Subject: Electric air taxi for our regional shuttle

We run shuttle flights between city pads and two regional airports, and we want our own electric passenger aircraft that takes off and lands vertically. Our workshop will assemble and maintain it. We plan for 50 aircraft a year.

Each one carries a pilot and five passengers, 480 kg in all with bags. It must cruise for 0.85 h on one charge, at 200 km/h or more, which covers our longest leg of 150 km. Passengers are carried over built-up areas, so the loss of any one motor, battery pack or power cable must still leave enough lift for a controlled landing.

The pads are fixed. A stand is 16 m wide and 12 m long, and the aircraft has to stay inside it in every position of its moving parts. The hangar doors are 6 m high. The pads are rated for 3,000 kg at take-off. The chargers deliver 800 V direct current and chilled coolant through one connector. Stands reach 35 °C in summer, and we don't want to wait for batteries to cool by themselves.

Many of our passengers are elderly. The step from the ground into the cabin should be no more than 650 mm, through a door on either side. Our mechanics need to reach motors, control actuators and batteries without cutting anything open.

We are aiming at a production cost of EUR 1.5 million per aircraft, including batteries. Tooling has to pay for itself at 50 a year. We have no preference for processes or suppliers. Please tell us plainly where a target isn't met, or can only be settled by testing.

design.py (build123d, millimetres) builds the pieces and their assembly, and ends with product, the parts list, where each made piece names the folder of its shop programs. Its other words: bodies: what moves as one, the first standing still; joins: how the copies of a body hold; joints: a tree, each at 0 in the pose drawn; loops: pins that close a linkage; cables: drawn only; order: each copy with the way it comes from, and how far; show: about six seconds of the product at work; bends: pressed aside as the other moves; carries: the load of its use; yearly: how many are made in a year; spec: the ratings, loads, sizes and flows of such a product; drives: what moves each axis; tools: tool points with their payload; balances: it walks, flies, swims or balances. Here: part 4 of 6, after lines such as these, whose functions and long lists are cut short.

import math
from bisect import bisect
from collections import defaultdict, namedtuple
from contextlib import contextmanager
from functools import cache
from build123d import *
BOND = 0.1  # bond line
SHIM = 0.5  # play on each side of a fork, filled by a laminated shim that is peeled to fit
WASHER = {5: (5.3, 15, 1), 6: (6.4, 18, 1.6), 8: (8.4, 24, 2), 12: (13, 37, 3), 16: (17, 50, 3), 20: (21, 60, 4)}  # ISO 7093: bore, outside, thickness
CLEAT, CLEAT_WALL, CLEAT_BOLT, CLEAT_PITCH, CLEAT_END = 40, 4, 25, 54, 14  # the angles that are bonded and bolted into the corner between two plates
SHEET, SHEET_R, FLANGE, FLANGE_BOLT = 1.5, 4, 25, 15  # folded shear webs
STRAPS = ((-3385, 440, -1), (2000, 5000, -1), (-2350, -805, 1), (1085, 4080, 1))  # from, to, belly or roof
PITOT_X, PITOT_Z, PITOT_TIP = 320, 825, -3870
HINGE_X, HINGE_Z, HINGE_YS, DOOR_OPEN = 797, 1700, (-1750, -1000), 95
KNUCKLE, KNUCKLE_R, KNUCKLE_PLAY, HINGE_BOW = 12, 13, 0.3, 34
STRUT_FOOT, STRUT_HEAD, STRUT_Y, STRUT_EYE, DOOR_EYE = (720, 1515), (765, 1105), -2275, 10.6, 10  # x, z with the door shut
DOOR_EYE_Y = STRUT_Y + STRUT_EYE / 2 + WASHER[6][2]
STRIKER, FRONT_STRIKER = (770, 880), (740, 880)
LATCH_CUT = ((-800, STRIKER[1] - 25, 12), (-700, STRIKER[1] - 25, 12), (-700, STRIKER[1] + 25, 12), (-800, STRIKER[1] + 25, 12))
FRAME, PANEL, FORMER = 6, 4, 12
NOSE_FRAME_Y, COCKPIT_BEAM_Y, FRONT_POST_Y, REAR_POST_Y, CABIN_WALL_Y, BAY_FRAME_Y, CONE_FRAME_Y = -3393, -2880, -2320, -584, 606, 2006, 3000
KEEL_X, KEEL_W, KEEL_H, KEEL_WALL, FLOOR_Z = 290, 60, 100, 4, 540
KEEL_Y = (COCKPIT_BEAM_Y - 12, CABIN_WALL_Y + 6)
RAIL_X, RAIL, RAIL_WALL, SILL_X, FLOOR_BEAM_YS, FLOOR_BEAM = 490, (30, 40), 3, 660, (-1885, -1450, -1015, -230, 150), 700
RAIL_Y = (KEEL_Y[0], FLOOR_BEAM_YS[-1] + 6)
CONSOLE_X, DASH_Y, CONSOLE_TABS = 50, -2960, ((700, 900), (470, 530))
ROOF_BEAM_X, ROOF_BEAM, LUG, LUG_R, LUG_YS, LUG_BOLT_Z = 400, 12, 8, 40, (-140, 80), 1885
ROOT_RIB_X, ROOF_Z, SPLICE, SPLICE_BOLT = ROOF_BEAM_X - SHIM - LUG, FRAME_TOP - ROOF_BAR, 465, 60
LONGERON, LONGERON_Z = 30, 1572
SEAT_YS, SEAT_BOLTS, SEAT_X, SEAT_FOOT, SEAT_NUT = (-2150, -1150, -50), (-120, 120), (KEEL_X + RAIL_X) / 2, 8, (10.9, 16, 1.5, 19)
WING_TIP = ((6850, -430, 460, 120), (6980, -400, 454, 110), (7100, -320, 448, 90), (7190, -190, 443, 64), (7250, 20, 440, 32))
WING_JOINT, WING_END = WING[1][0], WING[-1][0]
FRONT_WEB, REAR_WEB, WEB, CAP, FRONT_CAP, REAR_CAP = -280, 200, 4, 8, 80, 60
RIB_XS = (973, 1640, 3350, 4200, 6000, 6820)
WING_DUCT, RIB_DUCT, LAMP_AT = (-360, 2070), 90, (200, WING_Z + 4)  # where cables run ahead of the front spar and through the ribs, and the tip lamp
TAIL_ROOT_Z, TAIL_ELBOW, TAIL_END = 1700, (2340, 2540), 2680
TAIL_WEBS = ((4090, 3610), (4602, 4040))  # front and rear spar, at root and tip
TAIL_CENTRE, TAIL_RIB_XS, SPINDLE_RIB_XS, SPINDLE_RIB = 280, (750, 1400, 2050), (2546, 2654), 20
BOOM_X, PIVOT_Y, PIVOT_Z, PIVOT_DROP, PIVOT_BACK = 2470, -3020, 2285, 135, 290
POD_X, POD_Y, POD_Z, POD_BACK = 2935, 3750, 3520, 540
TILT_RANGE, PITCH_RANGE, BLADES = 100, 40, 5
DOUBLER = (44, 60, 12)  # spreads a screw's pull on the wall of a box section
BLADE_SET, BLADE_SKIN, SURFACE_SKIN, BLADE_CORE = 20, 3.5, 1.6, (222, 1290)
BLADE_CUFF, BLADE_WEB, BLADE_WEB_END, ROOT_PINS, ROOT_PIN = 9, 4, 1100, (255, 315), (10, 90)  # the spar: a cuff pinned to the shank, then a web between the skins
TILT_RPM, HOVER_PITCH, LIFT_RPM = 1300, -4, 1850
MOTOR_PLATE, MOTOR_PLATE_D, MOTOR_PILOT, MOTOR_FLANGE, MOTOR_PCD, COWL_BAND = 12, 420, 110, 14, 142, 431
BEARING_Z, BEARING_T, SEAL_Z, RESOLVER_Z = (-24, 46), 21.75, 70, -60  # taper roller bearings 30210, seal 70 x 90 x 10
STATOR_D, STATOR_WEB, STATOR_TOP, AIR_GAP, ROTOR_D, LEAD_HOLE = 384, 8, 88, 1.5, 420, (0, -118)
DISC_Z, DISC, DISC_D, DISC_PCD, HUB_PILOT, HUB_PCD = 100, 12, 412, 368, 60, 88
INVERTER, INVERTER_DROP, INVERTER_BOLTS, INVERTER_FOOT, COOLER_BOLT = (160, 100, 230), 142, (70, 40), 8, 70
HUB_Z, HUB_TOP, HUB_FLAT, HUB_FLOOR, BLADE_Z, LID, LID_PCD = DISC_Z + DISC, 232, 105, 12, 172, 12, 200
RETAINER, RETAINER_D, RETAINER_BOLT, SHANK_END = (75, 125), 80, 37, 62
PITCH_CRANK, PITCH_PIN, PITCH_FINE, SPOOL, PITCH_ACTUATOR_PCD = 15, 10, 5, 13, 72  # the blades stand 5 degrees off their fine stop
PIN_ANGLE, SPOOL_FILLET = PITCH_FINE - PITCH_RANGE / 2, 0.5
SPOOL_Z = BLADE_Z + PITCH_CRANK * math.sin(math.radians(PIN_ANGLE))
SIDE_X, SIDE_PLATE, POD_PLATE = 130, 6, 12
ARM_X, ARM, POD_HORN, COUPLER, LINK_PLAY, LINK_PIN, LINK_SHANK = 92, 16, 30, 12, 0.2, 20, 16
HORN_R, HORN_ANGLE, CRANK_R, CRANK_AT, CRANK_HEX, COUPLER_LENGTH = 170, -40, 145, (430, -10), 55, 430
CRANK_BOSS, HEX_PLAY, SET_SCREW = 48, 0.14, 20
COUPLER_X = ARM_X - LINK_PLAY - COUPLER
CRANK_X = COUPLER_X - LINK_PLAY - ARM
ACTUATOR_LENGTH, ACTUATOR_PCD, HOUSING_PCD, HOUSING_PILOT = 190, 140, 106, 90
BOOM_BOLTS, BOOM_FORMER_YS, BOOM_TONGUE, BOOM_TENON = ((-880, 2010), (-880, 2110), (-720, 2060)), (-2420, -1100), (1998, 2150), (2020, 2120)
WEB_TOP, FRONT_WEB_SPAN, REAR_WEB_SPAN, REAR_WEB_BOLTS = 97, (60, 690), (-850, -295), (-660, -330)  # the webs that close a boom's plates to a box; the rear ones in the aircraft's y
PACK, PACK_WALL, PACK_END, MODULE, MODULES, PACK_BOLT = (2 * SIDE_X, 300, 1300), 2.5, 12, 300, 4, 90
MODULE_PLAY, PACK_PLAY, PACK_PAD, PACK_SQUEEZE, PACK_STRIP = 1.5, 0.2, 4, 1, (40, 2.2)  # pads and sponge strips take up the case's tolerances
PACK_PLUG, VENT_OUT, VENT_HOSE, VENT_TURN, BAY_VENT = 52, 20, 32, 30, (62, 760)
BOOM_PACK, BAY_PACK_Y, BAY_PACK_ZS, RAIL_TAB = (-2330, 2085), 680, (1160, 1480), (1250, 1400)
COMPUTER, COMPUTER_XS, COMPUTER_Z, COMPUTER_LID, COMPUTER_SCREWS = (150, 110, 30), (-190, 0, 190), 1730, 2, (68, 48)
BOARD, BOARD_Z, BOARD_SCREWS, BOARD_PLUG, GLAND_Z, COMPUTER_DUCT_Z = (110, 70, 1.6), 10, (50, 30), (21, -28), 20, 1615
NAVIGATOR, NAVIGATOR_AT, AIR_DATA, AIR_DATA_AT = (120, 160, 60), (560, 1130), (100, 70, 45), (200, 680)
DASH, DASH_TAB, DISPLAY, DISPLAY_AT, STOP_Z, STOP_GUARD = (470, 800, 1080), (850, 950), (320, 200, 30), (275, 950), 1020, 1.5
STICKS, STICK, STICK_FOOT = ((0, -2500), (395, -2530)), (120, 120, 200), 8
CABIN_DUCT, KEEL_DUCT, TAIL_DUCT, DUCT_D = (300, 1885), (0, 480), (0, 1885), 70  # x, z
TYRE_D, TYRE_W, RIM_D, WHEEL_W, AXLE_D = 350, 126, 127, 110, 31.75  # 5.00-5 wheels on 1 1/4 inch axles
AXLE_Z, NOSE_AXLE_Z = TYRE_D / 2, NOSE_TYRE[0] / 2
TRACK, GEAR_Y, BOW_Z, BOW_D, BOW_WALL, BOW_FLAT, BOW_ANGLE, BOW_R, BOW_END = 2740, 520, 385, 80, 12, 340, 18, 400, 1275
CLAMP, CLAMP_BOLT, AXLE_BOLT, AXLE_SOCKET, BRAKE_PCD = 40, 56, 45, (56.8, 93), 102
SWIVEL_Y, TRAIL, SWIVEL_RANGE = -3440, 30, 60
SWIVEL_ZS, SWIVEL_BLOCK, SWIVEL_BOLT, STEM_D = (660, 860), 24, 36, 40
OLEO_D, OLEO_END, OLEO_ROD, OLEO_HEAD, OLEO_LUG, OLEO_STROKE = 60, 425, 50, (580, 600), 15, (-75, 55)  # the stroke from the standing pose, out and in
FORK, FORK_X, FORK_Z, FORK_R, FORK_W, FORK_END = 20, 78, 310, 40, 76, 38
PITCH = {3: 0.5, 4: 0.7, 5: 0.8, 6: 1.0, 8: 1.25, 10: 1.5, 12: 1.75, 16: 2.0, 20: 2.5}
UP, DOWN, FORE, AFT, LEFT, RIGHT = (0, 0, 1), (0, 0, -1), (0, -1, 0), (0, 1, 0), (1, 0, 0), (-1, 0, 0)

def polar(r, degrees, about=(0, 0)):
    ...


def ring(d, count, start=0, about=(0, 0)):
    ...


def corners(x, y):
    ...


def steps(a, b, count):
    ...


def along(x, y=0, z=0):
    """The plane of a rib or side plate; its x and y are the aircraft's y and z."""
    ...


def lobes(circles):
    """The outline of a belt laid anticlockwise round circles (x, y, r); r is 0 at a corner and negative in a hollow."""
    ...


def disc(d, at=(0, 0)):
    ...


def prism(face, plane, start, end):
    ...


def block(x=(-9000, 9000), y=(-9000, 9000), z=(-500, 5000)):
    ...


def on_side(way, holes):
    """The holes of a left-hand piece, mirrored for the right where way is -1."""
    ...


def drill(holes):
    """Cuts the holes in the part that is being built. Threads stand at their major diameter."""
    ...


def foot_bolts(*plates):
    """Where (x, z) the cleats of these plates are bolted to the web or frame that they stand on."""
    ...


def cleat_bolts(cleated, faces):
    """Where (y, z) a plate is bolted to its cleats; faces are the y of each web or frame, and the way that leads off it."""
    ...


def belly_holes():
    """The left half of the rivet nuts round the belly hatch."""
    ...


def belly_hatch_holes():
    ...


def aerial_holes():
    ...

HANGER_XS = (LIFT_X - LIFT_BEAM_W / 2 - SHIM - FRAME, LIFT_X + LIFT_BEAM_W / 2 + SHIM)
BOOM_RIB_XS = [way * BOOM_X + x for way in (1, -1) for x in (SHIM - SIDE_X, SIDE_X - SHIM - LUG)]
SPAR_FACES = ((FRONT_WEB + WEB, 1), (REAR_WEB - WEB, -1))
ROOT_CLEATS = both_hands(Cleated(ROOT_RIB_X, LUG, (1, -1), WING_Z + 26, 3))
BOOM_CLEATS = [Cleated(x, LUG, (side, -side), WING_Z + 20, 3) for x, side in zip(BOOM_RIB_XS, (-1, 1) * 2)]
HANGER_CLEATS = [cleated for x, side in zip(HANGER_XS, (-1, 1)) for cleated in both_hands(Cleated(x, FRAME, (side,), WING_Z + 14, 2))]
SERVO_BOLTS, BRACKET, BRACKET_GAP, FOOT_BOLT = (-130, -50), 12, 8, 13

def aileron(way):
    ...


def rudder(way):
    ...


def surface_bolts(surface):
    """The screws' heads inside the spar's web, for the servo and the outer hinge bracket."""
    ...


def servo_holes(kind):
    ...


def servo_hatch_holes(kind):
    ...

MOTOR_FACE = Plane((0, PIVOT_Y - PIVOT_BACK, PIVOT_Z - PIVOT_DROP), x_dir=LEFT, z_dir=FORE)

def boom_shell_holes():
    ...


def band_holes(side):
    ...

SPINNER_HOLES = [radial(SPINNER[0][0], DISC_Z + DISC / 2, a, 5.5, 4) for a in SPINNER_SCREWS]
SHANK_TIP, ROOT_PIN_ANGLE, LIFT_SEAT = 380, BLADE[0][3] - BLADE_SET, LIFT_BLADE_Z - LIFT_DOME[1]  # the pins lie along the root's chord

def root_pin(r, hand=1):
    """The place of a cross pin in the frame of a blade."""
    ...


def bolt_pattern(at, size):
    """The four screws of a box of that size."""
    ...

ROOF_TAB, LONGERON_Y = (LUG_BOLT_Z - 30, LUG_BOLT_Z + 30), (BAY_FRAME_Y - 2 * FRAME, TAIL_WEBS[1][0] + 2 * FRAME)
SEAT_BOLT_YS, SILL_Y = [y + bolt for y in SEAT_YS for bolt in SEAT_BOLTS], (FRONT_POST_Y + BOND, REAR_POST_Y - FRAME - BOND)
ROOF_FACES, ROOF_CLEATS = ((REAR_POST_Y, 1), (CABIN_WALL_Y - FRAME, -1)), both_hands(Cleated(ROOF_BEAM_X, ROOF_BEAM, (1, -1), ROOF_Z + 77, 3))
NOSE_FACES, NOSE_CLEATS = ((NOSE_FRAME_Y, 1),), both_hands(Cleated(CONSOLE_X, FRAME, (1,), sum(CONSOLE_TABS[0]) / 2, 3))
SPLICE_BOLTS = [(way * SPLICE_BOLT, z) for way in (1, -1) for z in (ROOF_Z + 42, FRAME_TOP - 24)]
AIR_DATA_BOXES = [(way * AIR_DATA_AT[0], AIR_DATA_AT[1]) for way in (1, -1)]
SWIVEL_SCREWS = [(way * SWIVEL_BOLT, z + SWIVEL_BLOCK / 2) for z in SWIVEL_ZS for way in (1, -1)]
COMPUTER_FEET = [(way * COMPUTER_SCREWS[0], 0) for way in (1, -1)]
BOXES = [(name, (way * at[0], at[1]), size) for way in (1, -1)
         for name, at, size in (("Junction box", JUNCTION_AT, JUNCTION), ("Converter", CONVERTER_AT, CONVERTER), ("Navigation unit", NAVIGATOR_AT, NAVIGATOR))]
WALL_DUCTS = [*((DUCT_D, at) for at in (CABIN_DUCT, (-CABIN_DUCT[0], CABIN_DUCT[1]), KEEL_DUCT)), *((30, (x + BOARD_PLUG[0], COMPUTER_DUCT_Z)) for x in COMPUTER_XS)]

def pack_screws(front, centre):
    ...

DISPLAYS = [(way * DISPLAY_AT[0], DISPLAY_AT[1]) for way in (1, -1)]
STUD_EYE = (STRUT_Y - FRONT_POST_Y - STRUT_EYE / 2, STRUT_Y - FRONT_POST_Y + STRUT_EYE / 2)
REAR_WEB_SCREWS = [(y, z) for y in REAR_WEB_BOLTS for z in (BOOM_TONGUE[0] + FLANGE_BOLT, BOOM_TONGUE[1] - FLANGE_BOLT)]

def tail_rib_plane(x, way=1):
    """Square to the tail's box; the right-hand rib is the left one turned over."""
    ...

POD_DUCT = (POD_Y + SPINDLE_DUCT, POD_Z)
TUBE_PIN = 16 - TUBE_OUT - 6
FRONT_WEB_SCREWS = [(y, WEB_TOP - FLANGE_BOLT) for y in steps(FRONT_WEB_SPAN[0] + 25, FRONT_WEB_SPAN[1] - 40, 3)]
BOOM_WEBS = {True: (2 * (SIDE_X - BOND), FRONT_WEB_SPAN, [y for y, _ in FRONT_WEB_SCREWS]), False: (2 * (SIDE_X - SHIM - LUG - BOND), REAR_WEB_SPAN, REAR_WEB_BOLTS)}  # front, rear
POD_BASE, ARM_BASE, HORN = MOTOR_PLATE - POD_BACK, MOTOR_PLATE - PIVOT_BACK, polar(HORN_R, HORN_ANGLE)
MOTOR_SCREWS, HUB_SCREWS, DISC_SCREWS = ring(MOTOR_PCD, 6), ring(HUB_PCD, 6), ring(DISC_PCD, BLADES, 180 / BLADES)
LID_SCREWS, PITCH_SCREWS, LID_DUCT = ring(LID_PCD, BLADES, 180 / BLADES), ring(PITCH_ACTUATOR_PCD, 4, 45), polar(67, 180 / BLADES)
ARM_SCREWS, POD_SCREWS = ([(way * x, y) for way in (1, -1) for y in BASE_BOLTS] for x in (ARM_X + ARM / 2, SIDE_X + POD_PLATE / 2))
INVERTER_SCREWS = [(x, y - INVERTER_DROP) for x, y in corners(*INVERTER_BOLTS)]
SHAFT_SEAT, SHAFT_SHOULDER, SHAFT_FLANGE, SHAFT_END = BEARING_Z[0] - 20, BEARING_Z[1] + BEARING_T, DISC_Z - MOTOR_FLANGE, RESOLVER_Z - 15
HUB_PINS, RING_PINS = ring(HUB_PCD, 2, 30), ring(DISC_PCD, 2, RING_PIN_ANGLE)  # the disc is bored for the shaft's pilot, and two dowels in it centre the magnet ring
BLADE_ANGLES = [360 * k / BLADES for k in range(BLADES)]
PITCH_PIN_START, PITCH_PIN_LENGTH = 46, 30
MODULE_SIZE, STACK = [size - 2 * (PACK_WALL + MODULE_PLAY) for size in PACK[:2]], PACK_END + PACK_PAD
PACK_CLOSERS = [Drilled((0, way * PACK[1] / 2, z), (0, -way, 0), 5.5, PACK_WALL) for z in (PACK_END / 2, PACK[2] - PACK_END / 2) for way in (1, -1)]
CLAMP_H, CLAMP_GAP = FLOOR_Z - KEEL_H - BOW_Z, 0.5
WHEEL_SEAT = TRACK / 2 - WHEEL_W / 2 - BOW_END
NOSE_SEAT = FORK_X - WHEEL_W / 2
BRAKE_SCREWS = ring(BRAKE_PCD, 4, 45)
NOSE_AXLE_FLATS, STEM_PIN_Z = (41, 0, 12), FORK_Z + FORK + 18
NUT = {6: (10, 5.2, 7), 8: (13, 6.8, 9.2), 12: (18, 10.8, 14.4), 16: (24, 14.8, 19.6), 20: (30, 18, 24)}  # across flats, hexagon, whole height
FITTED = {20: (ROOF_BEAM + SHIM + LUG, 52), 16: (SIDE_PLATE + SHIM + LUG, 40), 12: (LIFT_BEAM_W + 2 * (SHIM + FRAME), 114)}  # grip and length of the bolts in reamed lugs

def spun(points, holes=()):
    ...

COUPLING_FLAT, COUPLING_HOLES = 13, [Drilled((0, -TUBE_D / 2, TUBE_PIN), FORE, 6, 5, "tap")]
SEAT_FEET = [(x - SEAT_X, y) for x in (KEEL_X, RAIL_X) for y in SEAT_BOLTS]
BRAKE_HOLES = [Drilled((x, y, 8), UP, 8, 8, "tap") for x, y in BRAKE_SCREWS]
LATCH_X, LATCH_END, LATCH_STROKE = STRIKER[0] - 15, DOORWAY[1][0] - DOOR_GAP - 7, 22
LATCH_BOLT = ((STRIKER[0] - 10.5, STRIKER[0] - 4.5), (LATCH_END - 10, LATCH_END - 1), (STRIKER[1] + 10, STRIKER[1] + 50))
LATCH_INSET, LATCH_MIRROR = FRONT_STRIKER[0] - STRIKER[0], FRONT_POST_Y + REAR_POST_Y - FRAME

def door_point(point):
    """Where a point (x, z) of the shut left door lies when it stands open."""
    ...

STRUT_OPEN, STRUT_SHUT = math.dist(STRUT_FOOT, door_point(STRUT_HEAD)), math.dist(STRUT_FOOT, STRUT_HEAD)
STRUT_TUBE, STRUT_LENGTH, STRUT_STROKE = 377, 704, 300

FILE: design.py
def strut_half(body):
    """A part of the gas spring: its eye lies at the origin, with the pin along x."""
    with BuildPart() as half:
        add(body)
        add(prism(lobes([(0, 0, 8), (5, 26, 0), (-5, 26, 0)]).cut(disc(8.1)).face(), Plane.YZ, -5, 5))
    return half.part


def make_gas_spring_tube():
    return strut_half(spun([(0, 24), (11, 24), (11, STRUT_TUBE), (5.03, STRUT_TUBE), (5.03, STRUT_TUBE - 20), (9.03, STRUT_TUBE - 20), (9.03, 42), (0, 42)]))


def make_gas_spring_rod():
    piston = STRUT_OPEN - STRUT_TUBE + 20
    return strut_half(spun([(0, 24), (5, 24), (5, piston), (9, piston), (9, piston + 15), (0, piston + 15)]))


def make_wheel(braked):
    """A 5.00-5 split rim on sealed taper bearings; its inboard face lies on z = 0."""
    r, disc_face = RIM_D / 2, [(30, -8), (85, -8), (85, -14), (AXLE_D / 2 + 9, -14), (AXLE_D / 2 + 9, 0)]
    side = [(30, 14), (r - 8, 14), (r - 4, 4), (r + 12, 4), (r + 12, 10), (r, 10)]
    return spun([(AXLE_D / 2, 0), *(disc_face[::-1] if braked else [(30, 0)]), *side, *((x, WHEEL_W - z) for x, z in side[::-1]), (30, WHEEL_W), (AXLE_D / 2, WHEEL_W)])


def make_tyre(d, width):
    r, bulge, shoulder = RIM_D / 2, (width - WHEEL_W) / 2, round(0.215 * (d - RIM_D))
    side = [(r, 10), (r + 12, 10), (r + 28, 4 - bulge), (r + 42, -bulge), *(polar(shoulder, a, (d / 2 - shoulder, shoulder - bulge)) for a in steps(-90, 0, 7))]
    return spun([*side, *((x, WHEEL_W - z) for x, z in side[::-1])])


def make_brake():
    with BuildPart() as brake:
        with BuildSketch(Plane.XY.offset(8)):
            add(lobes([(0, 0, 60), (30, 95, 8), (-30, 95, 8)]))
            Circle(22.55, mode=Mode.SUBTRACT)
        extrude(amount=8)
        add(block((-32, 32), (66, 100), (16, WHEEL_SEAT - 14.2)))
        drill(BRAKE_HOLES)
    return brake.part


# ---- Assembly: each step notes where a copy sits, what it moves with, what it is joined to and which way it comes ----
PLACES, BODIES, ORDER = defaultdict(list), defaultdict(list, frame=[]), []
JOINS, JOINTS, LOOPS, DRIVES, BENDS, CABLES, BENCHES = [], [], [], [], [], [], [ORDER]
SIDES = ((1, "left"), (-1, "right"))


def note(piece, place, body="frame", **joins):
    PLACES[piece].append(Location(place) if isinstance(place, Plane) else place)
    copy = f"{piece}-{len(PLACES[piece])}"
    BODIES[body].append(copy)
    for kind, others in joins.items():
        JOINS.extend([copy, other, kind] for other in ([others] if isinstance(others, str) else others))
    return copy


def fit(copies, way, travel=100):
    """A step of the order; way is a direction, or a list of moves."""
    BENCHES[-1].append({"put": copies, "path": way} if isinstance(way, list) else {"put": copies, "from": tuple(way), "travel": travel})


def put(piece, place=Location(), body="frame", way=1, travel=100, **joins):
    """Fits one copy. A way of 1 or -1 is along the piece's own z."""
    copy = note(piece, place, body, **joins)
    fit([copy], axis_of(PLACES[piece][-1], way) if way in (1, -1) else way, travel)
    return copy


def go_on(*moves, count=1):
    """The ways of the last steps lead on through these moves, until they are outside."""
    for step in BENCHES[-1][-count:] if moves else ():
        step["path"] = [tuple(Vector(step.pop("from")) * step.pop("travel")), *moves]


@contextmanager
def bench(name, way, travel=100):
    BENCHES.append([])
    yield
    ORDER.append({"group": name, "steps": BENCHES.pop()})
    fit([f"@{name}"], way, travel)


def axis_of(place, way=1):
    return tuple(Plane(place).z_dir * way)


def point_of(place, *point):
    return tuple((place * Pos(*point)).position)


def facing(way):
    return Rot(0 if way > 0 else 180, 0, 0)


def on_frame(y, x=0, z=0):
    return Location(Plane((x, y, z), x_dir=LEFT, z_dir=FORE))


def behind(y, x=0, z=0):
    return Location(Plane((x, y, z), x_dir=RIGHT, z_dir=AFT))


def beside(way, x, thickness):
    """The place of a rib or side plate whose inner face lies x from the middle."""
    return Location(along(min(way * x, way * (x + thickness))))


def fasten(piece, place, points, z, way, body="frame", travel=60):
    copies = [note(piece, place * Pos(x, y, z) * facing(way), body) for x, y in points]
    fit(copies, axis_of(place, way), travel)


def screws(d, length, place, points, z, way, body="frame"):
    fasten(f"Screw M{d}x{length}", place, points, z, way, body, length + 5)


def nuts(d, place, points, z, way, body="frame"):
    fasten(f"Nut M{d}", place, points, z, way, body, 40)


def washers(d, place, points, z, way, body="frame"):
    """Spreads the load of screws or nuts on laminate, and gives their seat."""
    fasten(f"Washer M{d}", place, points, z, way, body, max(30, 2 * d))
    return place, points, z + way * WASHER[d][2], way, body


def bolts(d, place, points, head, nut, washer=None):
    """Screws with their heads at z = head and their nuts at z = nut; a washer lies under whichever bears on laminate."""
    way, spread = 1 if head > nut else -1, WASHER[d][2] * bool(washer)
    seats = {end: washers(d, place, points, z, out) if washer == end else (place, points, z, out) for end, z, out in (("head", head, way), ("nut", nut, -way))}
    screws(d, next(n for n in (16, *range(20, 200, 5)) if n > abs(head - nut) + spread + NUT[d][2] + PITCH[d]), *seats["head"])
    nuts(d, *seats["nut"])


def shims(d, place, points, z, way, come, travel=100):
    fit([note(f"Shim {d}", place * Pos(x, y, z) * facing(way)) for x, y in points], come, travel)


def fitted_bolts(d, place, points, head, way, bolts_onward=(), nuts_onward=()):
    fasten(f"Fitted bolt M{d}", place, points, head, way, travel=FITTED[d][1] + 5)
    go_on(*bolts_onward)
    nuts(d, *washers(d, place, points, head - way * FITTED[d][0], -way))
    go_on(*nuts_onward, count=2)


def fit_cleats(cleated, rib, face, webs, thickness, washer="head", onward=()):
    """Bonds and bolts a plate to a web or frame of that thickness."""
    (y, way), piece = face, "Long cleat" if cleated.count > 2 else "Short cleat"
    for side in cleated.sides:
        put(piece, Plane((cleated.x + cleated.thickness * (side > 0), y, cleated.z), x_dir=(side, 0, 0), z_dir=(0, 0, side * way)), way=(0, way, 0), travel=60, glue=[rib, webs])
        go_on(*onward)
    bolts(8, on_frame(y), foot_bolts(cleated), way * thickness, -way * CLEAT_WALL, washer)
    go_on(*onward)
    ends = [side * (cleated.thickness / 2 + CLEAT_WALL * (side in cleated.sides)) for side in (cleated.sides[0], -cleated.sides[0])]
    bolts(8, Location(along(cleated.x + cleated.thickness / 2)), cleat_bolts(cleated, [face]), *ends)
    go_on(*onward, count=2)


def over(hole):
    """The place at a hole's mouth, with z pointing out of it."""
    return Location(Plane(hole.at, z_dir=-Vector(hole.along)))


def screw_cover(holes, place=Location(), body="frame", screw="Button screw"):
    for hole in holes:
        put(screw, place * over(hole), body, travel=30)


def fit_hatch(piece, seats, holes):
    """Seats are the skins, each with a hole for a rivet nut."""
    for skin, hole in seats:
        put("Rivet nut", over(hole), travel=20, crimp=skin)  # drawn before its neck is folded behind the skin
    put(piece, way=DOWN)
    screw_cover(holes, screw="Hatch screw")


def fit_servo_hatch(name, kind, way, skin):
    fit_hatch(f"{dict(SIDES)[way].title()} {name} hatch", [(skin, hole) for hole in on_side(way, servo_holes(kind))], on_side(way, servo_hatch_holes(kind)))


def joint(name, on, moves, at, axis, travel=None, kind="hinge", **more):
    JOINTS.append({"name": name, "type": kind, "on": on, "moves": moves, "at": at, "axis": axis, **({"range": travel} if travel else {}), **more})


def drive(name, by, rated, peak, speed, brake=False):
    DRIVES.append({"joint": name, "by": by, "rated": rated, "peak": peak, "speed": speed, "brake": brake})


def unit(pieces, way, travel=100):
    """Fits the parts of one bought unit together."""
    fit(list(pieces), way, travel)
    return list(pieces)


def aside(points, shift, scale=1):
    """The same way, beside its neighbours."""
    return [(*p[:-3], *(Vector(p[-3:]) + Vector(shift) * scale)) for p in points]


def cable(d, finish, points):
    """Points are (x, y, z) on the frame, or (body, x, y, z)."""
    bodies, at = [p[0] if len(p) == 4 else "frame" for p in points], [Vector(p[-3:]) for p in points]
    runs = [(b - a) * (b - a).length for a, b in zip(at, at[1:])]
    ways = [runs[0], *(a + b for a, b in zip(runs, runs[1:])), runs[-1]]
    CABLES.append({"d": d, "finish": finish, "through": [[body, tuple(p), tuple(w.normalized())] for body, p, w in zip(bodies, at, ways)]})

def build_frame():
    keels = [put("Keel", on_frame(KEEL_Y[1], way * KEEL_X, FLOOR_Z - KEEL_H / 2), way=UP) for way, _ in SIDES]
    for (way, _), keel in zip(SIDES, keels):
        for y in (GEAR_Y - CLAMP_BOLT, GEAR_Y + CLAMP_BOLT):
            put("Doubler", Pos(way * KEEL_X, y, FLOOR_Z - KEEL_H + KEEL_WALL), way=AFT, travel=200, glue=keel)
    posts = {}
    for piece, y in (("Rear post frame", REAR_POST_Y), ("Front post frame", FRONT_POST_Y)):
        left = put(piece, on_frame(y), way=FORE, travel=y - KEEL_Y[0] + 50, glue=keels[0])
        posts[y] = [left, put(piece, behind(y - FRAME), way=FORE, travel=y - KEEL_Y[0] + 50, glue=[keels[1], left])]
    beam = put("Cockpit beam", on_frame(COCKPIT_BEAM_Y), glue=keels)
    floor_beams = [put(f"Floor beam {k + 1}", on_frame(y), way=DOWN, travel=250, glue=keels) for k, y in enumerate(FLOOR_BEAM_YS)]
    bearers = {"Cockpit floor": list(keels), "Cabin floor": list(keels), "Rear floor": list(keels)}
    for k, (way, _) in enumerate(SIDES):
        ends = [pair[k] for pair in posts.values()]
        rail = put("Seat rail", on_frame(RAIL_Y[1], way * RAIL_X, FLOOR_Z - RAIL[1] / 2), way=FORE, travel=RAIL_Y[1] - RAIL_Y[0] + 50, glue=[beam, *ends, *floor_beams])
        sill = put("Sill", on_frame(SILL_Y[1], way * SILL_X, FLOOR_Z - LONGERON / 2), way=UP, glue=[*ends, *(copy for copy, y in zip(floor_beams, FLOOR_BEAM_YS) if y < REAR_POST_Y)])
        for x, tube in ((KEEL_X, keels[k]), (RAIL_X, rail)):
            fit([note("Seat nut", Pos(way * x, y, FLOOR_Z), crimp=tube) for y in SEAT_BOLT_YS], UP, 30)  # drawn before their necks are folded
        for floor, under in bearers.items():
            under += [rail, sill] if floor == "Cabin floor" else [rail]
    consoles = [put("Console plate", beside(way, CONSOLE_X, FRAME), way=FORE, glue=beam) for way, _ in SIDES]
    bulkhead = put("Nose bulkhead", on_frame(NOSE_FRAME_Y), glue=consoles)
    for cleated, console in zip(NOSE_CLEATS, consoles):
        fit_cleats(cleated, console, NOSE_FACES[0], bulkhead, FRAME, None)
    roof = [put("Roof beam", beside(way, ROOF_BEAM_X, ROOF_BEAM), way=AFT, glue=post) for (way, _), post in zip(SIDES, posts[REAR_POST_Y])]
    wall = put("Cabin wall", on_frame(CABIN_WALL_Y), way=AFT, glue=keels + roof)
    put("Roof splice", on_frame(REAR_POST_Y - FRAME), glue=posts[REAR_POST_Y])
    bolts(8, on_frame(REAR_POST_Y), SPLICE_BOLTS, 2 * FRAME, 0, "nut")
    for cleated, copy, post in zip(ROOF_CLEATS, roof, posts[REAR_POST_Y]):
        fit_cleats(cleated, copy, ROOF_FACES[0], post, 2 * FRAME, None)
        fit_cleats(cleated, copy, ROOF_FACES[1], wall, FRAME)
    put("Roof web", Pos(0, (ROOF_FACES[0][0] + ROOF_FACES[1][0]) / 2, ROOF_Z), way=DOWN, glue=[*roof, *posts[REAR_POST_Y], wall])
    for d, (x, z) in WALL_DUCTS:
        put(f"Grommet {d}x{FRAME}", on_frame(CABIN_WALL_Y, x, z), travel=20)
    rails = [put("Pack rail", beside(way, SIDE_X + SHIM, SIDE_PLATE), way=AFT, glue=wall) for way, _ in SIDES]
    bay = put("Bay frame", on_frame(BAY_FRAME_Y), way=AFT, glue=rails)
    longeron = put("Longeron", on_frame(LONGERON_Y[1], 0, LONGERON_Z), way=AFT, glue=bay)
    aft = [put(piece, on_frame(y), way=AFT, travel=LONGERON_Y[1] - y + 50, glue=longeron)
           for piece, y in (("Cone frame", CONE_FRAME_Y), ("Front tail frame", TAIL_WEBS[0][0]), ("Rear tail frame", TAIL_WEBS[1][0] + FRAME))]
    for way, _ in SIDES:
        for y, (x, z), stud in ((FRONT_POST_Y, STRUT_FOOT, behind), (FRONT_POST_Y, FRONT_STRIKER, behind), (REAR_POST_Y - FRAME, STRIKER, on_frame)):
            put("Door stud", stud(y, way * x, z))
            nuts(8, *washers(8, stud(y, way * x, z), [(0, 0)], -FRAME, -1))
    crossed = ([beam, *posts[FRONT_POST_Y], *posts[REAR_POST_Y], *floor_beams], [bay], [], [bay, aft[0]])  # the frames that lie flat on each strap
    return bearers, consoles, crossed, {way: ([bulkhead, beam, posts[FRONT_POST_Y][k]], [posts[REAR_POST_Y][k], wall, bay, *floor_beams], aft) for k, (way, _) in enumerate(SIDES)}


def build_cabin(bearers, consoles):
    floor, panel = Pos(0, 0, FLOOR_Z), behind(DASH_Y - PANEL)
    with bench("instrument panel", AFT):
        put("Instrument panel", panel, glue=consoles)
        for at in DISPLAYS:
            put("Display", panel * Pos(*at, PANEL))
            screws(6, 16, panel, bolt_pattern(at, DISPLAY), 0, -1)
        put("Emergency stop guard", panel * Pos(0, STOP_Z, PANEL))
        stop = panel * Pos(0, STOP_Z, PANEL + STOP_GUARD)
        button = unit([note("Emergency stop body", stop), note("Emergency stop head", stop, "stop button")], AFT)
        put("Emergency stop nut", panel * Pos(0, STOP_Z, 2), way=-1)
        put("Emergency stop contacts", stop, way=-1)
    joint("stop button", "frame", "stop button", tuple(stop.position), FORE, (0, 5), "slide", holds_by=button)
    for x, z in AIR_DATA_BOXES:
        put("Air data unit", behind(NOSE_FRAME_Y, x, z))
        screws(6, 16, behind(NOSE_FRAME_Y, x, z), bolt_pattern((0, 0), AIR_DATA), -FRAME, -1)
    with bench("cockpit floor", UP):
        sheet = put("Cockpit floor", floor, glue=bearers["Cockpit floor"])
        for at in STICKS:
            put("Stick plate", floor * Pos(*at, -LUG), way=DOWN, glue=sheet)
    for piece in ("Cabin floor", "Rear floor"):
        put(piece, floor, glue=bearers[piece])
    for at in STICKS:
        put("Control stick", floor * Pos(*at, PANEL))
        screws(6, 20, floor, bolt_pattern(at, STICK), PANEL + STICK_FOOT, 1)
    for x, y in ((way * SEAT_X, y) for y in SEAT_YS for way, _ in SIDES):
        put("Seat", floor * Pos(x, y, PANEL), way=[(0, 0, 30), (0, 300, 0), (3 * x, 0, 0)] if y == SEAT_YS[0] else UP, travel=50)
        screws(8, 35, floor * Pos(x, y, PANEL), SEAT_FEET, SEAT_FOOT, 1)


def build_pack(name, place, way, travel, spigot=0):
    closers = [hole for hole in PACK_CLOSERS if hole.at[2] < PACK_END], [hole for hole in PACK_CLOSERS if hole.at[2] > PACK_END]
    with bench(name, way, travel):
        case = put("Pack case", place)
        for turn, size in zip(range(0, 360, 90), PACK[1::-1] * 2):
            put("Pack strip", place * Rot(0, 0, turn) * Pos(0, size / 2 - PACK_WALL, 0), travel=PACK[2], glue=case)
        end = put("Pack end plate", place * Pos(0, 0, PACK_END) * facing(-1))
        screw_cover(closers[0], place)
        put("Pack vent", place * Rot(0, 0, spigot), way=-1, glue=end)
        put("Pack insulator", place * Pos(0, 0, PACK_END), travel=PACK[2])
        for k in range(MODULES):
            put("Battery module", place * Pos(0, 0, STACK + k * MODULE), travel=PACK[2])
        put("Pack contactor unit", place * Pos(0, 0, STACK + MODULES * MODULE))
        put("Pack insulator", place * Pos(0, 0, PACK[2] - STACK - PACK_SQUEEZE))
        put("Pack end plate", place * Pos(0, 0, PACK[2] - PACK_END))
        screw_cover(closers[1], place)


def screw_pack(x, front, centre, ways=(1, -1), shim=0):
    for way in ways:
        if shim:
            shims(6, Location(along(x)), pack_screws(front, centre), way * SIDE_X, way, DOWN, 600)
        screws(6, 20, Location(along(x)), pack_screws(front, centre), way * (SIDE_X + shim + SIDE_PLATE), way)


def build_bay():
    for k, x in enumerate(COMPUTER_XS):
        place = on_frame(CABIN_WALL_Y - FRAME, x, COMPUTER_Z)  # the lids face the cabin
        with bench(f"flight computer {k + 1}", FORE):
            put("Computer case", place)
            put("Flight control board", place * Pos(0, 0, BOARD_Z))
            screws(3, 6, place, corners(*BOARD_SCREWS), BOARD_Z + BOARD[2], 1)
            put("Cable gland", place * Pos(BOARD_PLUG[0], -COMPUTER[1] / 2, GLAND_Z) * Rot(90, 0, 0))
            put("Computer lid", place * Pos(0, 0, COMPUTER[2]))
            screws(4, 10, place, corners(*COMPUTER_SCREWS), COMPUTER[2] + COMPUTER_LID, 1)
        screws(5, 12, *washers(5, place, COMPUTER_FEET, -FRAME, -1))
    for piece, (x, z), size in BOXES:
        put(piece, behind(CABIN_WALL_Y, x, z))
        screws(6, 20, *washers(6, behind(CABIN_WALL_Y, x, z), bolt_pattern((0, 0), size), -FRAME, -1))
    for k, (z, (way, _)) in enumerate(zip(BAY_PACK_ZS[::-1], SIDES)):
        build_pack(f"bay pack {k + 1}", behind(BAY_PACK_Y, 0, z), DOWN, 700, -way * VENT_TURN)
        screw_pack(0, BAY_PACK_Y, z, shim=SHIM)


def build_gear_bow():
    places = [Location(along(way * KEEL_X - CLAMP / 2, GEAR_Y, BOW_Z)) for way, _ in SIDES]
    bolts = [(way * KEEL_X, GEAR_Y + y) for way, _ in SIDES for y in (CLAMP_BOLT, -CLAMP_BOLT)]
    saddles = []
    for (way, side), place in zip(SIDES, places):
        with bench(f"{side} saddle", DOWN):
            saddles.append(put("Bow saddle", place))
            put("Dowel 16x28", Pos(way * KEEL_X, GEAR_Y, BOW_Z + CLAMP_H - 28), press=saddles[-1])
    fasten("Screw M12x35", Location(), bolts, FLOOR_Z - KEEL_H + KEEL_WALL + DOUBLER[2], 1, travel=KEEL_H + 30)
    bow = put("Gear bow", Pos(0, GEAR_Y, 0), way=DOWN, travel=200, clamp=saddles)
    for place in places:
        put("Bow cap", place * Rot(0, 0, 180), way=DOWN, clamp=bow)
    screws(12, 80, Location(), bolts, BOW_Z - CLAMP_H, -1)
    for z in SWIVEL_ZS:
        put("Swivel block", Pos(0, SWIVEL_Y, z), way=FORE)
    screws(10, 25, on_frame(NOSE_FRAME_Y), SWIVEL_SCREWS, 0, -1)
    go_on((0, 100, 0), (0, 0, 600))
    leg = Pos(0, SWIVEL_Y, 0)
    with bench("nose leg", DOWN, 320):
        stem = put("Nose stem", leg, "nose leg")
        put("Nose fork", leg, "nose leg", DOWN, weld=stem)
        unit([note("Nose strut", leg), note("Nose strut piston", leg, "nose leg")], UP)
        put("Dowel 8x60", Location(along(-OLEO_D / 2, SWIVEL_Y, STEM_PIN_Z)), "nose leg", press=stem)
    put("Shaft nut", leg * Pos(0, 0, SWIVEL_ZS[1] + SWIVEL_BLOCK), travel=20)
    # The strut's gas carries 4.8 kN as it stands and 14 kN at full stroke; it runs out when the aircraft lifts off
    joint("nose swivel", "frame", "nose leg", (0, SWIVEL_Y, SWIVEL_ZS[0]), UP, {"slide": OLEO_STROKE, "turn": (-SWIVEL_RANGE, SWIVEL_RANGE)}, "turn-slide", holds_by="load")


def build_wheel(name, piece, tyre, axle, seat, on):
    place = axle * Pos(0, 0, seat)
    with bench(name, axis_of(axle), 200):
        rim = put(piece, place, name)
        put(tyre, place, name, travel=150, press=rim)  # the air in the tyre presses its beads on the split rim
    put("Axle nut", place * Pos(0, 0, WHEEL_W + 0.1), on)
    joint(name, on, name, point_of(place, 0, 0, WHEEL_W / 2), LEFT)


def build_wheels():
    for way, side in SIDES:
        axle = Location(Plane((way * BOW_END, GEAR_Y, AXLE_Z), x_dir=(0, way, 0), z_dir=(way, 0, 0)))
        put("Main axle", axle)
        screws(12, 100, on_frame(GEAR_Y), [(way * (BOW_END - AXLE_BOLT), AXLE_Z)], BOW_D / 2, 1)
        nuts(12, on_frame(GEAR_Y), [(way * (BOW_END - AXLE_BOLT), AXLE_Z)], -BOW_D / 2, -1)
        put("Brake", axle, travel=200)
        screws(8, 16, axle, BRAKE_SCREWS, 0, -1)
        build_wheel(f"{side} wheel", "Main wheel", "Tyre", axle, WHEEL_SEAT, "frame")
    axle = Location(along(-FORK_X, SWIVEL_Y + TRAIL, NOSE_AXLE_Z))
    put("Nose axle", axle, "nose leg")
    nuts(20, axle, [(0, 0)], -FORK, -1, "nose leg")
    build_wheel("nose wheel", "Nose wheel", "Nose tyre", axle, NOSE_SEAT, "nose leg")


def build_surface(piece, kind, way, name, swing):
    surface = kind(way)
    tube, aft = surface.place * Rot(0, 90, 0) * Rot(0, 0, -90 * way), tuple(Plane(surface.mount).y_dir)
    pin, bracket = surface.mount * Rot(0, 90, 0), surface.mount * Pos(surface.length + BRACKET_GAP, 0, 0) * Rot(0, 90, 0) * Rot(0, 0, 90)
    with bench(name, aft, 200):
        spar = put(f"{piece} tube", tube, name)
        core = put(f"{piece} core", surface.place, name, overmould=spar)
        put(f"{piece} skin", surface.place, name, overmould=[core, spar])
        case, output = unit([note("Servo", surface.mount), note("Servo output", tube, name)], axis_of(pin, -1))
        put("Screw M6x30", tube * Pos(0, COUPLING_FLAT, TUBE_PIN) * Rot(-90, 0, 0), name, travel=35)
        with bench(f"{name} bracket", axis_of(pin)):
            lug = put("Hinge bracket", bracket)
            put("Plain bush", bracket, press=lug)
    fit([note("Screw M6x16", place) for place in surface_bolts(surface)], [tuple(Vector(aft) * -110), (0, 0, 400)])
    joint(name, "frame", name, tuple(surface.place.position), axis_of(tube, way), (-swing, swing))
    drive(name, [case, output], 120, 200, 60)


def build_wing():
    with bench("wing", UP, 500):
        front = put("Front wing spar")
        plates = (("Root rib", ROOT_RIB_X, LUG), *((f"Wing rib {k + 1}", x, FRAME) for k, x in enumerate(RIB_XS)), *((f"Hanger rib {k + 1}", x, FRAME) for k, x in enumerate(HANGER_XS)))
        ribs = {min(way * x, way * (x + thickness)): note(piece, beside(way, x, thickness), glue=front) for piece, x, thickness in plates for way, _ in SIDES}
        fit(list(ribs.values()), AFT, 200)
        spars = [front, put("Rear wing spar", way=AFT, travel=200, glue=list(ribs.values()))]
        ribs.update({x: note("Boom rib", along(x), glue=spars) for x in BOOM_RIB_XS})
        fit([ribs[x] for x in BOOM_RIB_XS], FORE, 600)
        for cleated in (*ROOT_CLEATS, *BOOM_CLEATS, *HANGER_CLEATS):
            for face, spar in zip(SPAR_FACES, spars):
                fit_cleats(cleated, ribs[cleated.x], face, spar, WEB, onward=((0, 110 * face[1], 0), (0, 0, 300)))
        fit([note(f"Grommet {DUCT_D}x{LUG}", along(x, *WING_DUCT)) for x in BOOM_RIB_XS], LEFT, 20)
        for (way, side), pair in zip(SIDES, (BOOM_RIB_XS[:2], BOOM_RIB_XS[2:])):
            for z, k in zip(BOOM_TONGUE, (1, -1)):
                put("Rear boom web", Pos(way * BOOM_X, sum(REAR_WEB_SPAN) / 2, z) * Rot(0, 90 - 90 * k, 0), way=-1, glue=[ribs[x] for x in pair])
            for k in (1, -1):
                bolts(6, Location(along(way * BOOM_X)), REAR_WEB_SCREWS, k * (SIDE_X - SHIM), k * (BOOM_WEBS[False][0] / 2 - SHEET))
            build_surface("Aileron", aileron, way, f"{side} aileron", 20)
        skins, straps = defaultdict(list), defaultdict(list)
        for level, come in (("lower", DOWN), ("upper", UP)):
            centre = put(f"Centre {level} skin", way=come, travel=300, glue=spars + skins[0] + straps[0])
            skins[0].append(centre)
            for way, side in SIDES:
                bonded = [rib for x, rib in ribs.items() if way * x > WING_JOINT and rib.startswith("Wing rib")]
                skins[way].append(put(f"{side.title()} {level} skin", way=come, travel=300, glue=[*spars, centre, *skins[way], *bonded, *straps[0], *straps[way]]))
            if level == "lower":
                straps[0].append(put("Centre nose strap", way=[(0, 40, 0), (0, 0, 300)], glue=[centre, *skins[1], *skins[-1]]))
                for way, side in SIDES:
                    straps[way].append(put(f"{side.title()} nose strap", way=[(0, 40, 0), (0, 0, 300)], glue=skins[way]))
        for way, side in SIDES:
            tip = put(f"{side.title()} wing tip", way=(way, 0, 0), glue=skins[way])
            put(f"{side.title()} position lamp", Location(Plane((way * WING_TIP[-1][0], *LAMP_AT), z_dir=(way, 0, 0))), glue=tip)
    for way, _ in SIDES:
        for y in LUG_YS:  # shims, washers and nuts come through a window of the roof web
            lug, window_at = (Location(along(way * ROOF_BEAM_X)), [(y, LUG_BOLT_Z)]), (-way * 180, -y, 0)
            shims(20, *lug, 0, -way, [(0, math.copysign(120, y), 0), (-way * 220, 0, 0), (0, -y - math.copysign(120, y), 0), (0, 0, -400)])
            fitted_bolts(20, *lug, way * ROOF_BEAM, way, [(0, 0, -300)], [window_at, (0, 0, -400)])


def build_shells(crossed, frames):
    noses, cabins, cones = [], [], []
    straps = [put(f"Seam strap {k + 1}", way=(0, 0, way), glue=under) for k, ((_, _, way), under) in enumerate(zip(STRAPS, crossed))]
    bows = [put(f"Hinge bow {k + 1}", on_frame(y + KNUCKLE / 2), way=DOWN, glue=straps[2]) for k, y in enumerate(HINGE_YS)]
    for way, side in SIDES:
        hand, inside = side.title(), (-way, 0, 0)
        with bench(f"{side} cabin side", (way, 0, 0), 950):
            cabins.append(put(f"{hand} cabin shell", glue=frames[way][1] + straps + bows + cabins))
            put(f"{hand} rear window", way=inside, glue=cabins[-1])
        cones.append(put(f"{hand} tail cone", way=(way, 0, 0), travel=600, glue=[*frames[way][2], *straps[1::2], cabins[-1], *cones]))
        with bench(f"{side} nose side", (way, 0, 0), 950):
            noses.append(put(f"{hand} nose shell", glue=[*frames[way][0], *straps[::2], cabins[-1], *noses]))
            for piece, come in (("windscreen", inside), ("chin window", inside), ("chin fairing", DOWN)):
                put(f"{hand} {piece}", way=come, glue=noses[-1])
    for way, side in SIDES:
        put(f"{side.title()} door seal", way=(-way, 0, 0), travel=30, glue=[noses[way < 0], cabins[way < 0]])
    fit_hatch("Belly hatch", [(cabin, hole) for (way, _), cabin in zip(SIDES, cabins) for hole in on_side(way, belly_holes())], belly_hatch_holes())
    put("Charge port", way=RIGHT, travel=250, glue=cones[-1])
    fairing = put("Wing fairing", glue=cabins)
    for hole in aerial_holes():
        put("Aerial", over(hole) * Pos(0, 0, BOND), travel=30, glue=fairing)
    fasten("Pitot tube", on_frame(NOSE_FRAME_Y), [(way * PITOT_X, PITOT_Z) for way, _ in SIDES], FRAME, 1, travel=250)
    return cones


def build_tail(frames, cones):
    with bench("tail", UP, 500):
        front, ribs = put("Front tail spar"), {}
        for way, _ in SIDES:
            ribs[way] = [note(f"Tail rib {k + 1}", tail_rib_plane(x, way), glue=front) for k, x in enumerate(TAIL_RIB_XS)]
            ribs[way] += [note("Spindle rib", beside(way, x, SPINDLE_RIB), glue=front) for x in SPINDLE_RIB_XS]
            fit(ribs[way], AFT, 200)
        spars = [front, put("Rear tail spar", way=AFT, travel=200, glue=[*ribs[1], *ribs[-1], frames[-1]])]
        JOINS.append([front, frames[-2], "glue"])
        for way, side in SIDES:
            build_surface("Ruddervator", rudder, way, f"{side} ruddervator", 25)
            spindle = put("Spindle", Location(Plane((0, POD_Y, POD_Z), x_dir=(0, way, 0), z_dir=(way, 0, 0))), travel=200)
            for rib, x in zip(ribs[way][-2:], SPINDLE_RIB_XS):
                put("Dowel 12x90", Pos(way * (x + SPINDLE_RIB / 2), POD_Y, POD_Z - 45), travel=150, press=[rib, spindle])
                put(f"Grommet 30x{SPINDLE_RIB}", beside(way, x, SPINDLE_RIB) * Pos(*POD_DUCT), travel=30)
            lower = put(f"{side.title()} lower tail skin", way=DOWN, travel=300, glue=spars + ribs[way])
            upper = put(f"{side.title()} upper tail skin", way=UP, travel=300, glue=[*spars, lower, *ribs[way]])
            fit_servo_hatch("ruddervator", rudder, way, lower)
            put("Tail tip plate", beside(way, TAIL_END, PANEL), way=(way, 0, 0), travel=500, glue=[lower, upper])
    put("Tail cover", glue=cones)


def build_door(way, side):
    hand, door, hinge = side.title(), f"{side} door", (way * HINGE_X, HINGE_YS[0], HINGE_Z)
    swung = Pos(hinge) * Rot(0, -way * DOOR_OPEN, 0) * Pos(hinge).inverse()
    foot, head = (Vector(way * x, STRUT_Y, z) for x, z in (STRUT_FOOT, door_point(STRUT_HEAD)))
    spring = unit([note("Gas spring tube", Plane(foot, x_dir=AFT, z_dir=head - foot), f"{side} strut"), note("Gas spring rod", Plane(head, x_dir=AFT, z_dir=foot - head), f"{side} strut rod")], AFT)
    nuts(6, behind(FRONT_POST_Y, foot.X, foot.Z), [(0, 0)], STUD_EYE[1], 1)
    with bench(door, [tuple((head - foot).normalized() * 560), (0, 0, -1200)]):
        leaf, inside = put(f"{hand} door", swung, door), tuple(Plane(swung).x_dir * -way)
        eye = on_frame(DOOR_EYE_Y, head.X, head.Z)
        washers(6, eye, [(0, 0)], 0, 1, door)
        put(f"{hand} door window", swung, door, inside, glue=leaf)
        bolt, ahead = swung * Pos((way - 1) * sum(LATCH_BOLT[0]) / 2, 0, 0), Pos(way * LATCH_INSET, LATCH_MIRROR - sum(LATCH_BOLT[1]), 0)
        latches = {name: (unit([note(f"{hand} {name}", swung, door, glue=leaf), note(piece, place, f"{side} {name}")], inside), place)
                   for name, piece, place in (("latch", "Latch bolt", bolt), ("front latch", "Front latch bolt", bolt * ahead))}
    for y, come in zip(HINGE_YS, (FORE, AFT)):
        put("Dowel 8x36", behind(y - 18, way * HINGE_X, HINGE_Z), door, come, 60, glue=leaf)
    put("Strut pin", eye * Pos(0, 0, WASHER[6][2]), door)
    nuts(6, *washers(6, eye, [(0, 0)], -DOOR_EYE, -1, door))
    joint(door, "frame", door, hinge, (0, way, 0), (0, DOOR_OPEN), holds_by=spring)  # the gas spring pushes the door against its own end stop with 93 N m, the door's weight back with 76
    joint(f"{side} strut", "frame", f"{side} strut", tuple(foot), AFT)
    joint(f"{side} strut rod", f"{side} strut", f"{side} strut rod", tuple(head), tuple((head - foot).normalized()), (STRUT_SHUT - STRUT_OPEN - 2, 0), "slide")
    for name, (latch, place) in latches.items():
        joint(f"{side} {name}", door, f"{side} {name}", point_of(place, *(sum(span) / 2 for span in LATCH_BOLT)), axis_of(swung, -1), (0, LATCH_STROKE), "slide", holds_by=latch, after={door: DOOR_OPEN})
    ends = [(LATCH_X + 30, LATCH_CUT[0][0]), (STRIKER[0] + 45, LATCH_MIRROR / 2), (LATCH_X + LATCH_INSET + 30, LATCH_MIRROR - LATCH_CUT[0][0])]
    cable(5, "black rubber", [(door, *point_of(swung, way * x, y, STRIKER[1] + 35)) for x, y in ends])
    BENDS.append([f"{hand} door seal-1", leaf])
    LOOPS.append({"between": [f"{side} strut rod", door], "at": tuple(head), "axis": AFT})


def build_inverter(name, place, body, way):
    with bench(f"{name} inverter", way):
        put("Inverter", place, body)
        cooler = place * Pos(0, 0, -INVERTER[2]) * facing(-1)
        put("Cooler", cooler, body)
        screws(6, 16, cooler, [(COOLER_BOLT, 0), (-COOLER_BOLT, 0)], 6, 1, body)


def build_motor(name, face, spin, body, hand, rpm):
    """An outer-rotor motor on the plate whose front face is given; spin is that face turned with the rotor."""
    rotor, ahead = f"{name} rotor", axis_of(face)
    with bench(f"{name} motor core", ahead):
        housing = put("Motor housing", face, body)
        shaft, seats = note("Motor shaft", spin, rotor), [Pos(0, 0, BEARING_Z[1]), Pos(0, 0, BEARING_Z[0]) * facing(-1)]
        rings = [[note("Motor bearing outer ring", face * seat, body, press=housing), note("Motor bearing inner ring", spin * seat, rotor, press=shaft)] for seat in seats]
        fit(rings[0], ahead)
        put("Shaft seal", face * Pos(0, 0, SEAL_Z), body, press=housing)
        fit([shaft], ahead, 200)
        fit(rings[1], axis_of(face, -1))
        put("Shaft nut", spin * Pos(0, 0, BEARING_Z[0] - BEARING_T) * facing(-1), rotor)
        fit([note("Resolver case", face * Pos(0, 0, RESOLVER_Z), body, glue=housing), note("Resolver rotor", spin, rotor, glue=shaft)], axis_of(face, -1), 40)
    stator = put("Stator", face, body, travel=150)
    screws(10, 35, face, MOTOR_SCREWS, MOTOR_FLANGE + STATOR_WEB, 1, body)
    with bench(f"{name} motor rotor", ahead, 150):
        magnets = put("Magnet ring", spin, rotor)
        carrier = put("Rotor disc", spin * Pos(0, 0, DISC_Z), rotor)
        fit([note("Dowel 10x30", spin * Pos(x, y, DISC_Z), rotor, press=carrier) for x, y in HUB_PINS], ahead, 40)
        fit([note("Dowel 8x20", spin * Pos(x, y, HUB_Z - 20), rotor, press=carrier) for x, y in RING_PINS], ahead, 40)
        screws(8, 20, spin, DISC_SCREWS, HUB_Z, 1, rotor)
    joint(rotor, body, rotor, point_of(face, 0, 0, DISC_Z), axis_of(face, hand))
    drive(rotor, [stator, magnets], 560, 900, 6 * rpm)


def build_tilt_rotor(name, face, phase, hand):
    nacelle, rotor, spool, spin = f"{name} nacelle", f"{name} rotor", f"{name} spool", face * Rot(0, 0, phase)
    build_motor(name, face, spin, nacelle, hand, TILT_RPM)
    put("Pitch hub", spin, rotor)
    screws(10, 35, spin, HUB_SCREWS, HUB_Z + HUB_FLOOR, 1, rotor)
    with bench(f"{name} pitch drive", axis_of(face), 150):
        put("Hub lid", spin * Pos(0, 0, HUB_TOP), rotor)
        put(f"Grommet 12x{LID}", spin * Pos(*LID_DUCT, HUB_TOP), rotor, travel=20)
        actuator = unit([note("Pitch actuator", spin * Pos(0, 0, HUB_TOP + LID), rotor), note("Pitch actuator rod", spin * Pos(0, 0, SPOOL_Z + SPOOL), spool)], axis_of(face))
        screws(8, 25, spin, PITCH_SCREWS, HUB_TOP, -1, rotor)
        put("Pitch spool", spin * Pos(0, 0, SPOOL_Z), spool, way=-1)
        screws(10, 40, spin, [(0, 0)], SPOOL_Z - SPOOL, -1, spool)
    screws(8, 25, spin, LID_SCREWS, HUB_TOP + LID, 1, rotor)
    travel = (-PITCH_FINE, PITCH_RANGE - PITCH_FINE)
    joint(spool, rotor, spool, point_of(spin, 0, 0, SPOOL_Z), axis_of(face), [BLADE_Z - SPOOL_Z + way * PITCH_CRANK * math.sin(math.radians(PITCH_RANGE / 2 + 1)) for way in (-1, 1)], "slide")
    for k, angle in enumerate(BLADE_ANGLES):
        blade, arm, piece = f"{name} blade {k + 1}", spin * Rot(0, 0, angle) * Pos(0, 0, BLADE_Z), "Right-hand blade" if hand > 0 else "Left-hand blade"
        seat = arm * Rot(0, 90, 0)
        shank, aerofoil_at = seat * Rot(0, 0, hand * (90 + PIN_ANGLE)), arm * Rot(hand * BLADE_SET, 0, 0)
        with bench(blade, axis_of(seat), 120):
            root = put("Blade shank" if hand > 0 else "Left-hand blade shank", shank, blade)
            pins = [put(f"Dowel {ROOT_PIN[0]}x{ROOT_PIN[1]}", aerofoil_at * root_pin(r, hand), blade, press=root) for r in ROOT_PINS]
            spar = put(f"{piece} spar", aerofoil_at * Rot(hand * ROOT_PIN_ANGLE, 0, 0), blade, overmould=[root, *pins])
            core = put(f"{piece} core", aerofoil_at, blade, overmould=[spar, *pins])
            put(piece, aerofoil_at, blade, overmould=[core, spar, root, *pins])
            fit([note("Blade bearing", seat, rotor), note("Blade bearing ring", seat, blade)], axis_of(seat, -1))
            put("Blade nut", seat * Pos(0, 0, RETAINER[0]) * facing(-1), blade)
            put("Dowel 10x30", shank * Pos(PITCH_CRANK, 0, PITCH_PIN_START), blade, way=-1, press=root)
        for y in (RETAINER_BOLT, -RETAINER_BOLT):
            path = [tuple(Plane(seat).z_dir * 55), tuple(Plane(seat).y_dir * y / 4), tuple(Plane(face).z_dir * 200)]
            fit([note("Bolt M10x35", seat * Pos(x, y, RETAINER[1] - 1), rotor) for x in (RETAINER_BOLT, -RETAINER_BOLT)], path)
        joint(blade if k else f"{name} pitch", rotor, blade, point_of(seat, 0, 0, HUB_FLAT), axis_of(seat, hand), travel)
        LOOPS.append({"between": [spool, blade], "type": "slot", "at": point_of(shank, PITCH_CRANK, 0, SHANK_END - 8), "axis": axis_of(seat), "along": tuple(Plane(arm).y_dir)})
    drive(f"{name} pitch", actuator, 300, 350, 25, True)
    put("Spinner", spin, rotor, travel=400)
    screw_cover(SPINNER_HOLES, spin, rotor)
    cable(5, "black rubber", [(rotor, *point_of(spin, *p)) for p in ((0, 0, SHAFT_END), (0, 0, HUB_Z + 10), (*polar(30, 36), 141), (*polar(58, 36), 144), (*LID_DUCT, 165),
                                                                    (*LID_DUCT, HUB_TOP + 20), (*polar(60, 36), 290), (*polar(46, 36), 300))])
    for d, finish, x in ((20, "orange rubber", 0), (8, "blue rubber", 14.5), (8, "blue rubber", -14.5)):  # the phases, and the oil's feed and return
        cable(d, finish, [(nacelle, *point_of(face, x, *p)) for p in ((LEAD_HOLE[1], -MOTOR_PLATE), (LEAD_HOLE[1], 15), (-135, 45), (30 - STATOR_D / 2, 55))])
    cable(6, "black rubber", [(nacelle, *point_of(face, *p)) for p in ((0, 0, RESOLVER_Z - 30), (0, -30, -130), (0, INVERTER[1] / 2 - INVERTER_DROP, -140))])


def build_side_plate(name, piece, link, way, thickness, body, stations):
    """A side plate with its bearing housings; the plate on -1 carries the actuator."""
    with bench(f"{name} side plate {way}", axis_of(link, way), 250):
        plate_copy = put(piece, link * Pos(0, 0, min(way * SIDE_X, way * (SIDE_X + thickness))), body)
        seats = [link * Pos(*at, way * (SIDE_X + thickness)) * facing(way) for at in stations]
        housings = [put("Pivot housing", seat, body) for seat in seats]
        for seat in seats:
            screws(6, 16 if thickness == SIDE_PLATE else 20, seat, ring(HOUSING_PCD, 4, 45), -thickness, -1, body)
    return plate_copy, list(zip(seats, housings))


def build_pivot_bearing(seat, housing, outer_body, inner_body, **joins):
    return unit([note("Pivot bearing outer ring", seat, outer_body, press=housing), note("Pivot bearing inner ring", seat, inner_body, **joins)], axis_of(seat))[1]

def build_tilt_drive(name, link, body):
    """Actuator, crank and coupler; the coupler's free end meets the horn."""
    crank, coupler, axle = f"{name} crank", f"{name} coupler", link * Pos(*CRANK_AT, 0)
    span = math.dist(CRANK_AT, HORN)
    angle = math.degrees(math.atan2(HORN[1] - CRANK_AT[1], HORN[0] - CRANK_AT[0]) + math.acos((span ** 2 + CRANK_R ** 2 - COUPLER_LENGTH ** 2) / (2 * span * CRANK_R)))
    pin, turned_axle = polar(CRANK_R, angle, CRANK_AT), axle * Rot(0, 0, angle)
    actuator = unit([note("Tilt actuator", axle * Pos(0, 0, -SIDE_X), body), note("Tilt actuator output", turned_axle * Pos(0, 0, -SIDE_X), crank)], axis_of(link))
    screws(10, 25 if body == "frame" else 30, axle, ring(ACTUATOR_PCD, 6), -SIDE_X - (SIDE_PLATE if body == "frame" else POD_PLATE), -1, body)
    put("Tilt crank", turned_axle * Pos(0, 0, CRANK_X), crank)
    put("Set screw", turned_axle * Pos(0, (CRANK_HEX - HEX_PLAY) / 2 + SET_SCREW, CRANK_X + ARM / 2) * Rot(-90, 0, 0), crank, travel=30)
    rod_at = link * Pos(*HORN, COUPLER_X) * Rot(0, 0, math.degrees(math.atan2(pin[1] - HORN[1], pin[0] - HORN[0])))
    with bench(coupler, axis_of(link)):
        bar = put("Tilt coupler", rod_at, coupler)
        for x in (0, COUPLER_LENGTH):
            put("Plain bush", rod_at * Pos(x, 0, 0), coupler, press=bar)
    fasten("Link pin", link, [pin], CRANK_X + ARM, 1, crank)
    nuts(LINK_SHANK, link, [pin], CRANK_X, -1, crank)
    joint(crank, body, crank, point_of(axle, 0, 0, CRANK_X), axis_of(link))
    joint(coupler, crank, coupler, point_of(link, *pin, COUPLER_X), axis_of(link))
    joint(f"{name} tilt", "frame", f"{name} nacelle", tuple(link.position), RIGHT, (0, TILT_RANGE))
    drive(f"{name} tilt", actuator, 1800, 2500, 8, True)
    return actuator[1]


def pin_horn(name, link, body):
    fasten("Link pin", link, [HORN], ARM_X, -1, body)
    nuts(LINK_SHANK, link, [HORN], ARM_X + ARM, 1, body)
    LOOPS.append({"between": [f"{name} coupler", body], "at": point_of(link, *HORN, ARM_X), "axis": axis_of(link)})


def build_motor_plate(name, face, d, length, points):
    nacelle = f"{name} nacelle"
    with bench(f"{name} motor plate", axis_of(face), 400):
        put("Motor plate", face * Pos(0, 0, -MOTOR_PLATE), nacelle)
        build_inverter(name, face * Pos(0, -INVERTER_DROP, -MOTOR_PLATE), nacelle, DOWN)
        screws(6, 20, face, INVERTER_SCREWS, -MOTOR_PLATE - INVERTER_FOOT, -1, nacelle)
    screws(d, length, face, points, 0, 1, nacelle)


def build_boom(way, side, phase):
    name, x = f"{side} wing", way * BOOM_X
    nacelle, link, face = f"{name} nacelle", Location(along(x, PIVOT_Y, PIVOT_Z)), Pos(x, 0, 0) * Location(MOTOR_FACE)
    with bench(f"{side} boom", FORE, 400):
        plates, seats = {}, {}
        plates[-1], seats[-1] = build_side_plate(name, "Boom side plate", link, -1, SIDE_PLATE, "frame", [(0, 0)])
        build_pack(f"{side} boom pack", behind(BOOM_PACK[0], x, BOOM_PACK[1]), LEFT, 100)
        screw_pack(x, *BOOM_PACK, [-1])
        output = build_tilt_drive(name, link, "frame")
        plates[1], seats[1] = build_side_plate(name, "Boom side plate", link, 1, SIDE_PLATE, "frame", [(0, 0), CRANK_AT])
        screw_pack(x, *BOOM_PACK, [1])
        put("Front boom web", Pos(x, PIVOT_Y + sum(FRONT_WEB_SPAN) / 2, PIVOT_Z + WEB_TOP) * Rot(0, 180, 0), way=UP, glue=list(plates.values()))
        for k in (1, -1):
            bolts(6, link, FRONT_WEB_SCREWS, k * (SIDE_X + SIDE_PLATE), k * (BOOM_WEBS[True][0] / 2 - SHEET))
        build_pivot_bearing(*seats[1][1], "frame", f"{name} crank", press=output)  # a push fit
        rings = {k: build_pivot_bearing(*seats[k][0], "frame", nacelle) for k in (1, -1)}
        for k, hand in SIDES:
            for n, y in enumerate(BOOM_FORMER_YS):
                put(f"{hand.title()} boom former {n + 1}", on_frame(y, x), way=(k, 0, 0), glue=plates[k])
    for k in (1, -1):
        shims(16, Location(along(x)), BOOM_BOLTS, k * SIDE_X, -k, DOWN, 200)
        for y, z in BOOM_BOLTS[::-1]:  # washers and nuts come between the pack and the rear webs
            fitted_bolts(16, Location(along(x)), [(y, z)], k * (SIDE_X + SIDE_PLATE), k, nuts_onward=[(-k * 50, REAR_WEB_SPAN[0] - 80 - y, 0), (0, 0, 400)])
    with bench(f"{name} cradle", FORE, 500):
        for k in (1, -1):
            put("Tilt arm", link * Pos(0, 0, min(k * ARM_X, k * (ARM_X + ARM))), nacelle)
        build_motor_plate(name, face, 8, 25, ARM_SCREWS)
    for k in (1, -1):
        put("Pivot pin", link * Pos(0, 0, k * (ARM_X + ARM)) * facing(k), nacelle, press=rings[k])
        nuts(20, link, [(0, 0)], k * ARM_X, -k, nacelle)
    pin_horn(name, link, nacelle)
    for k, hand in SIDES:
        put(f"{hand.title()} boom shell", Pos(x, 0, 0), way=[(k * 240, 0, 0), (k * 300, -1500, 0)])
        screw_cover(on_side(k, boom_shell_holes()), Pos(x, 0, 0))
    build_tilt_rotor(name, face, phase, way)
    for piece, k, path in (("Cowl top", 1, [(0, -50, 2), (0, 0, 400)]), ("Cowl", -1, DOWN)):
        put(piece, Pos(x, 0, 0), nacelle, path, 400)
        screw_cover(band_holes(k), face, nacelle, "Hatch screw")
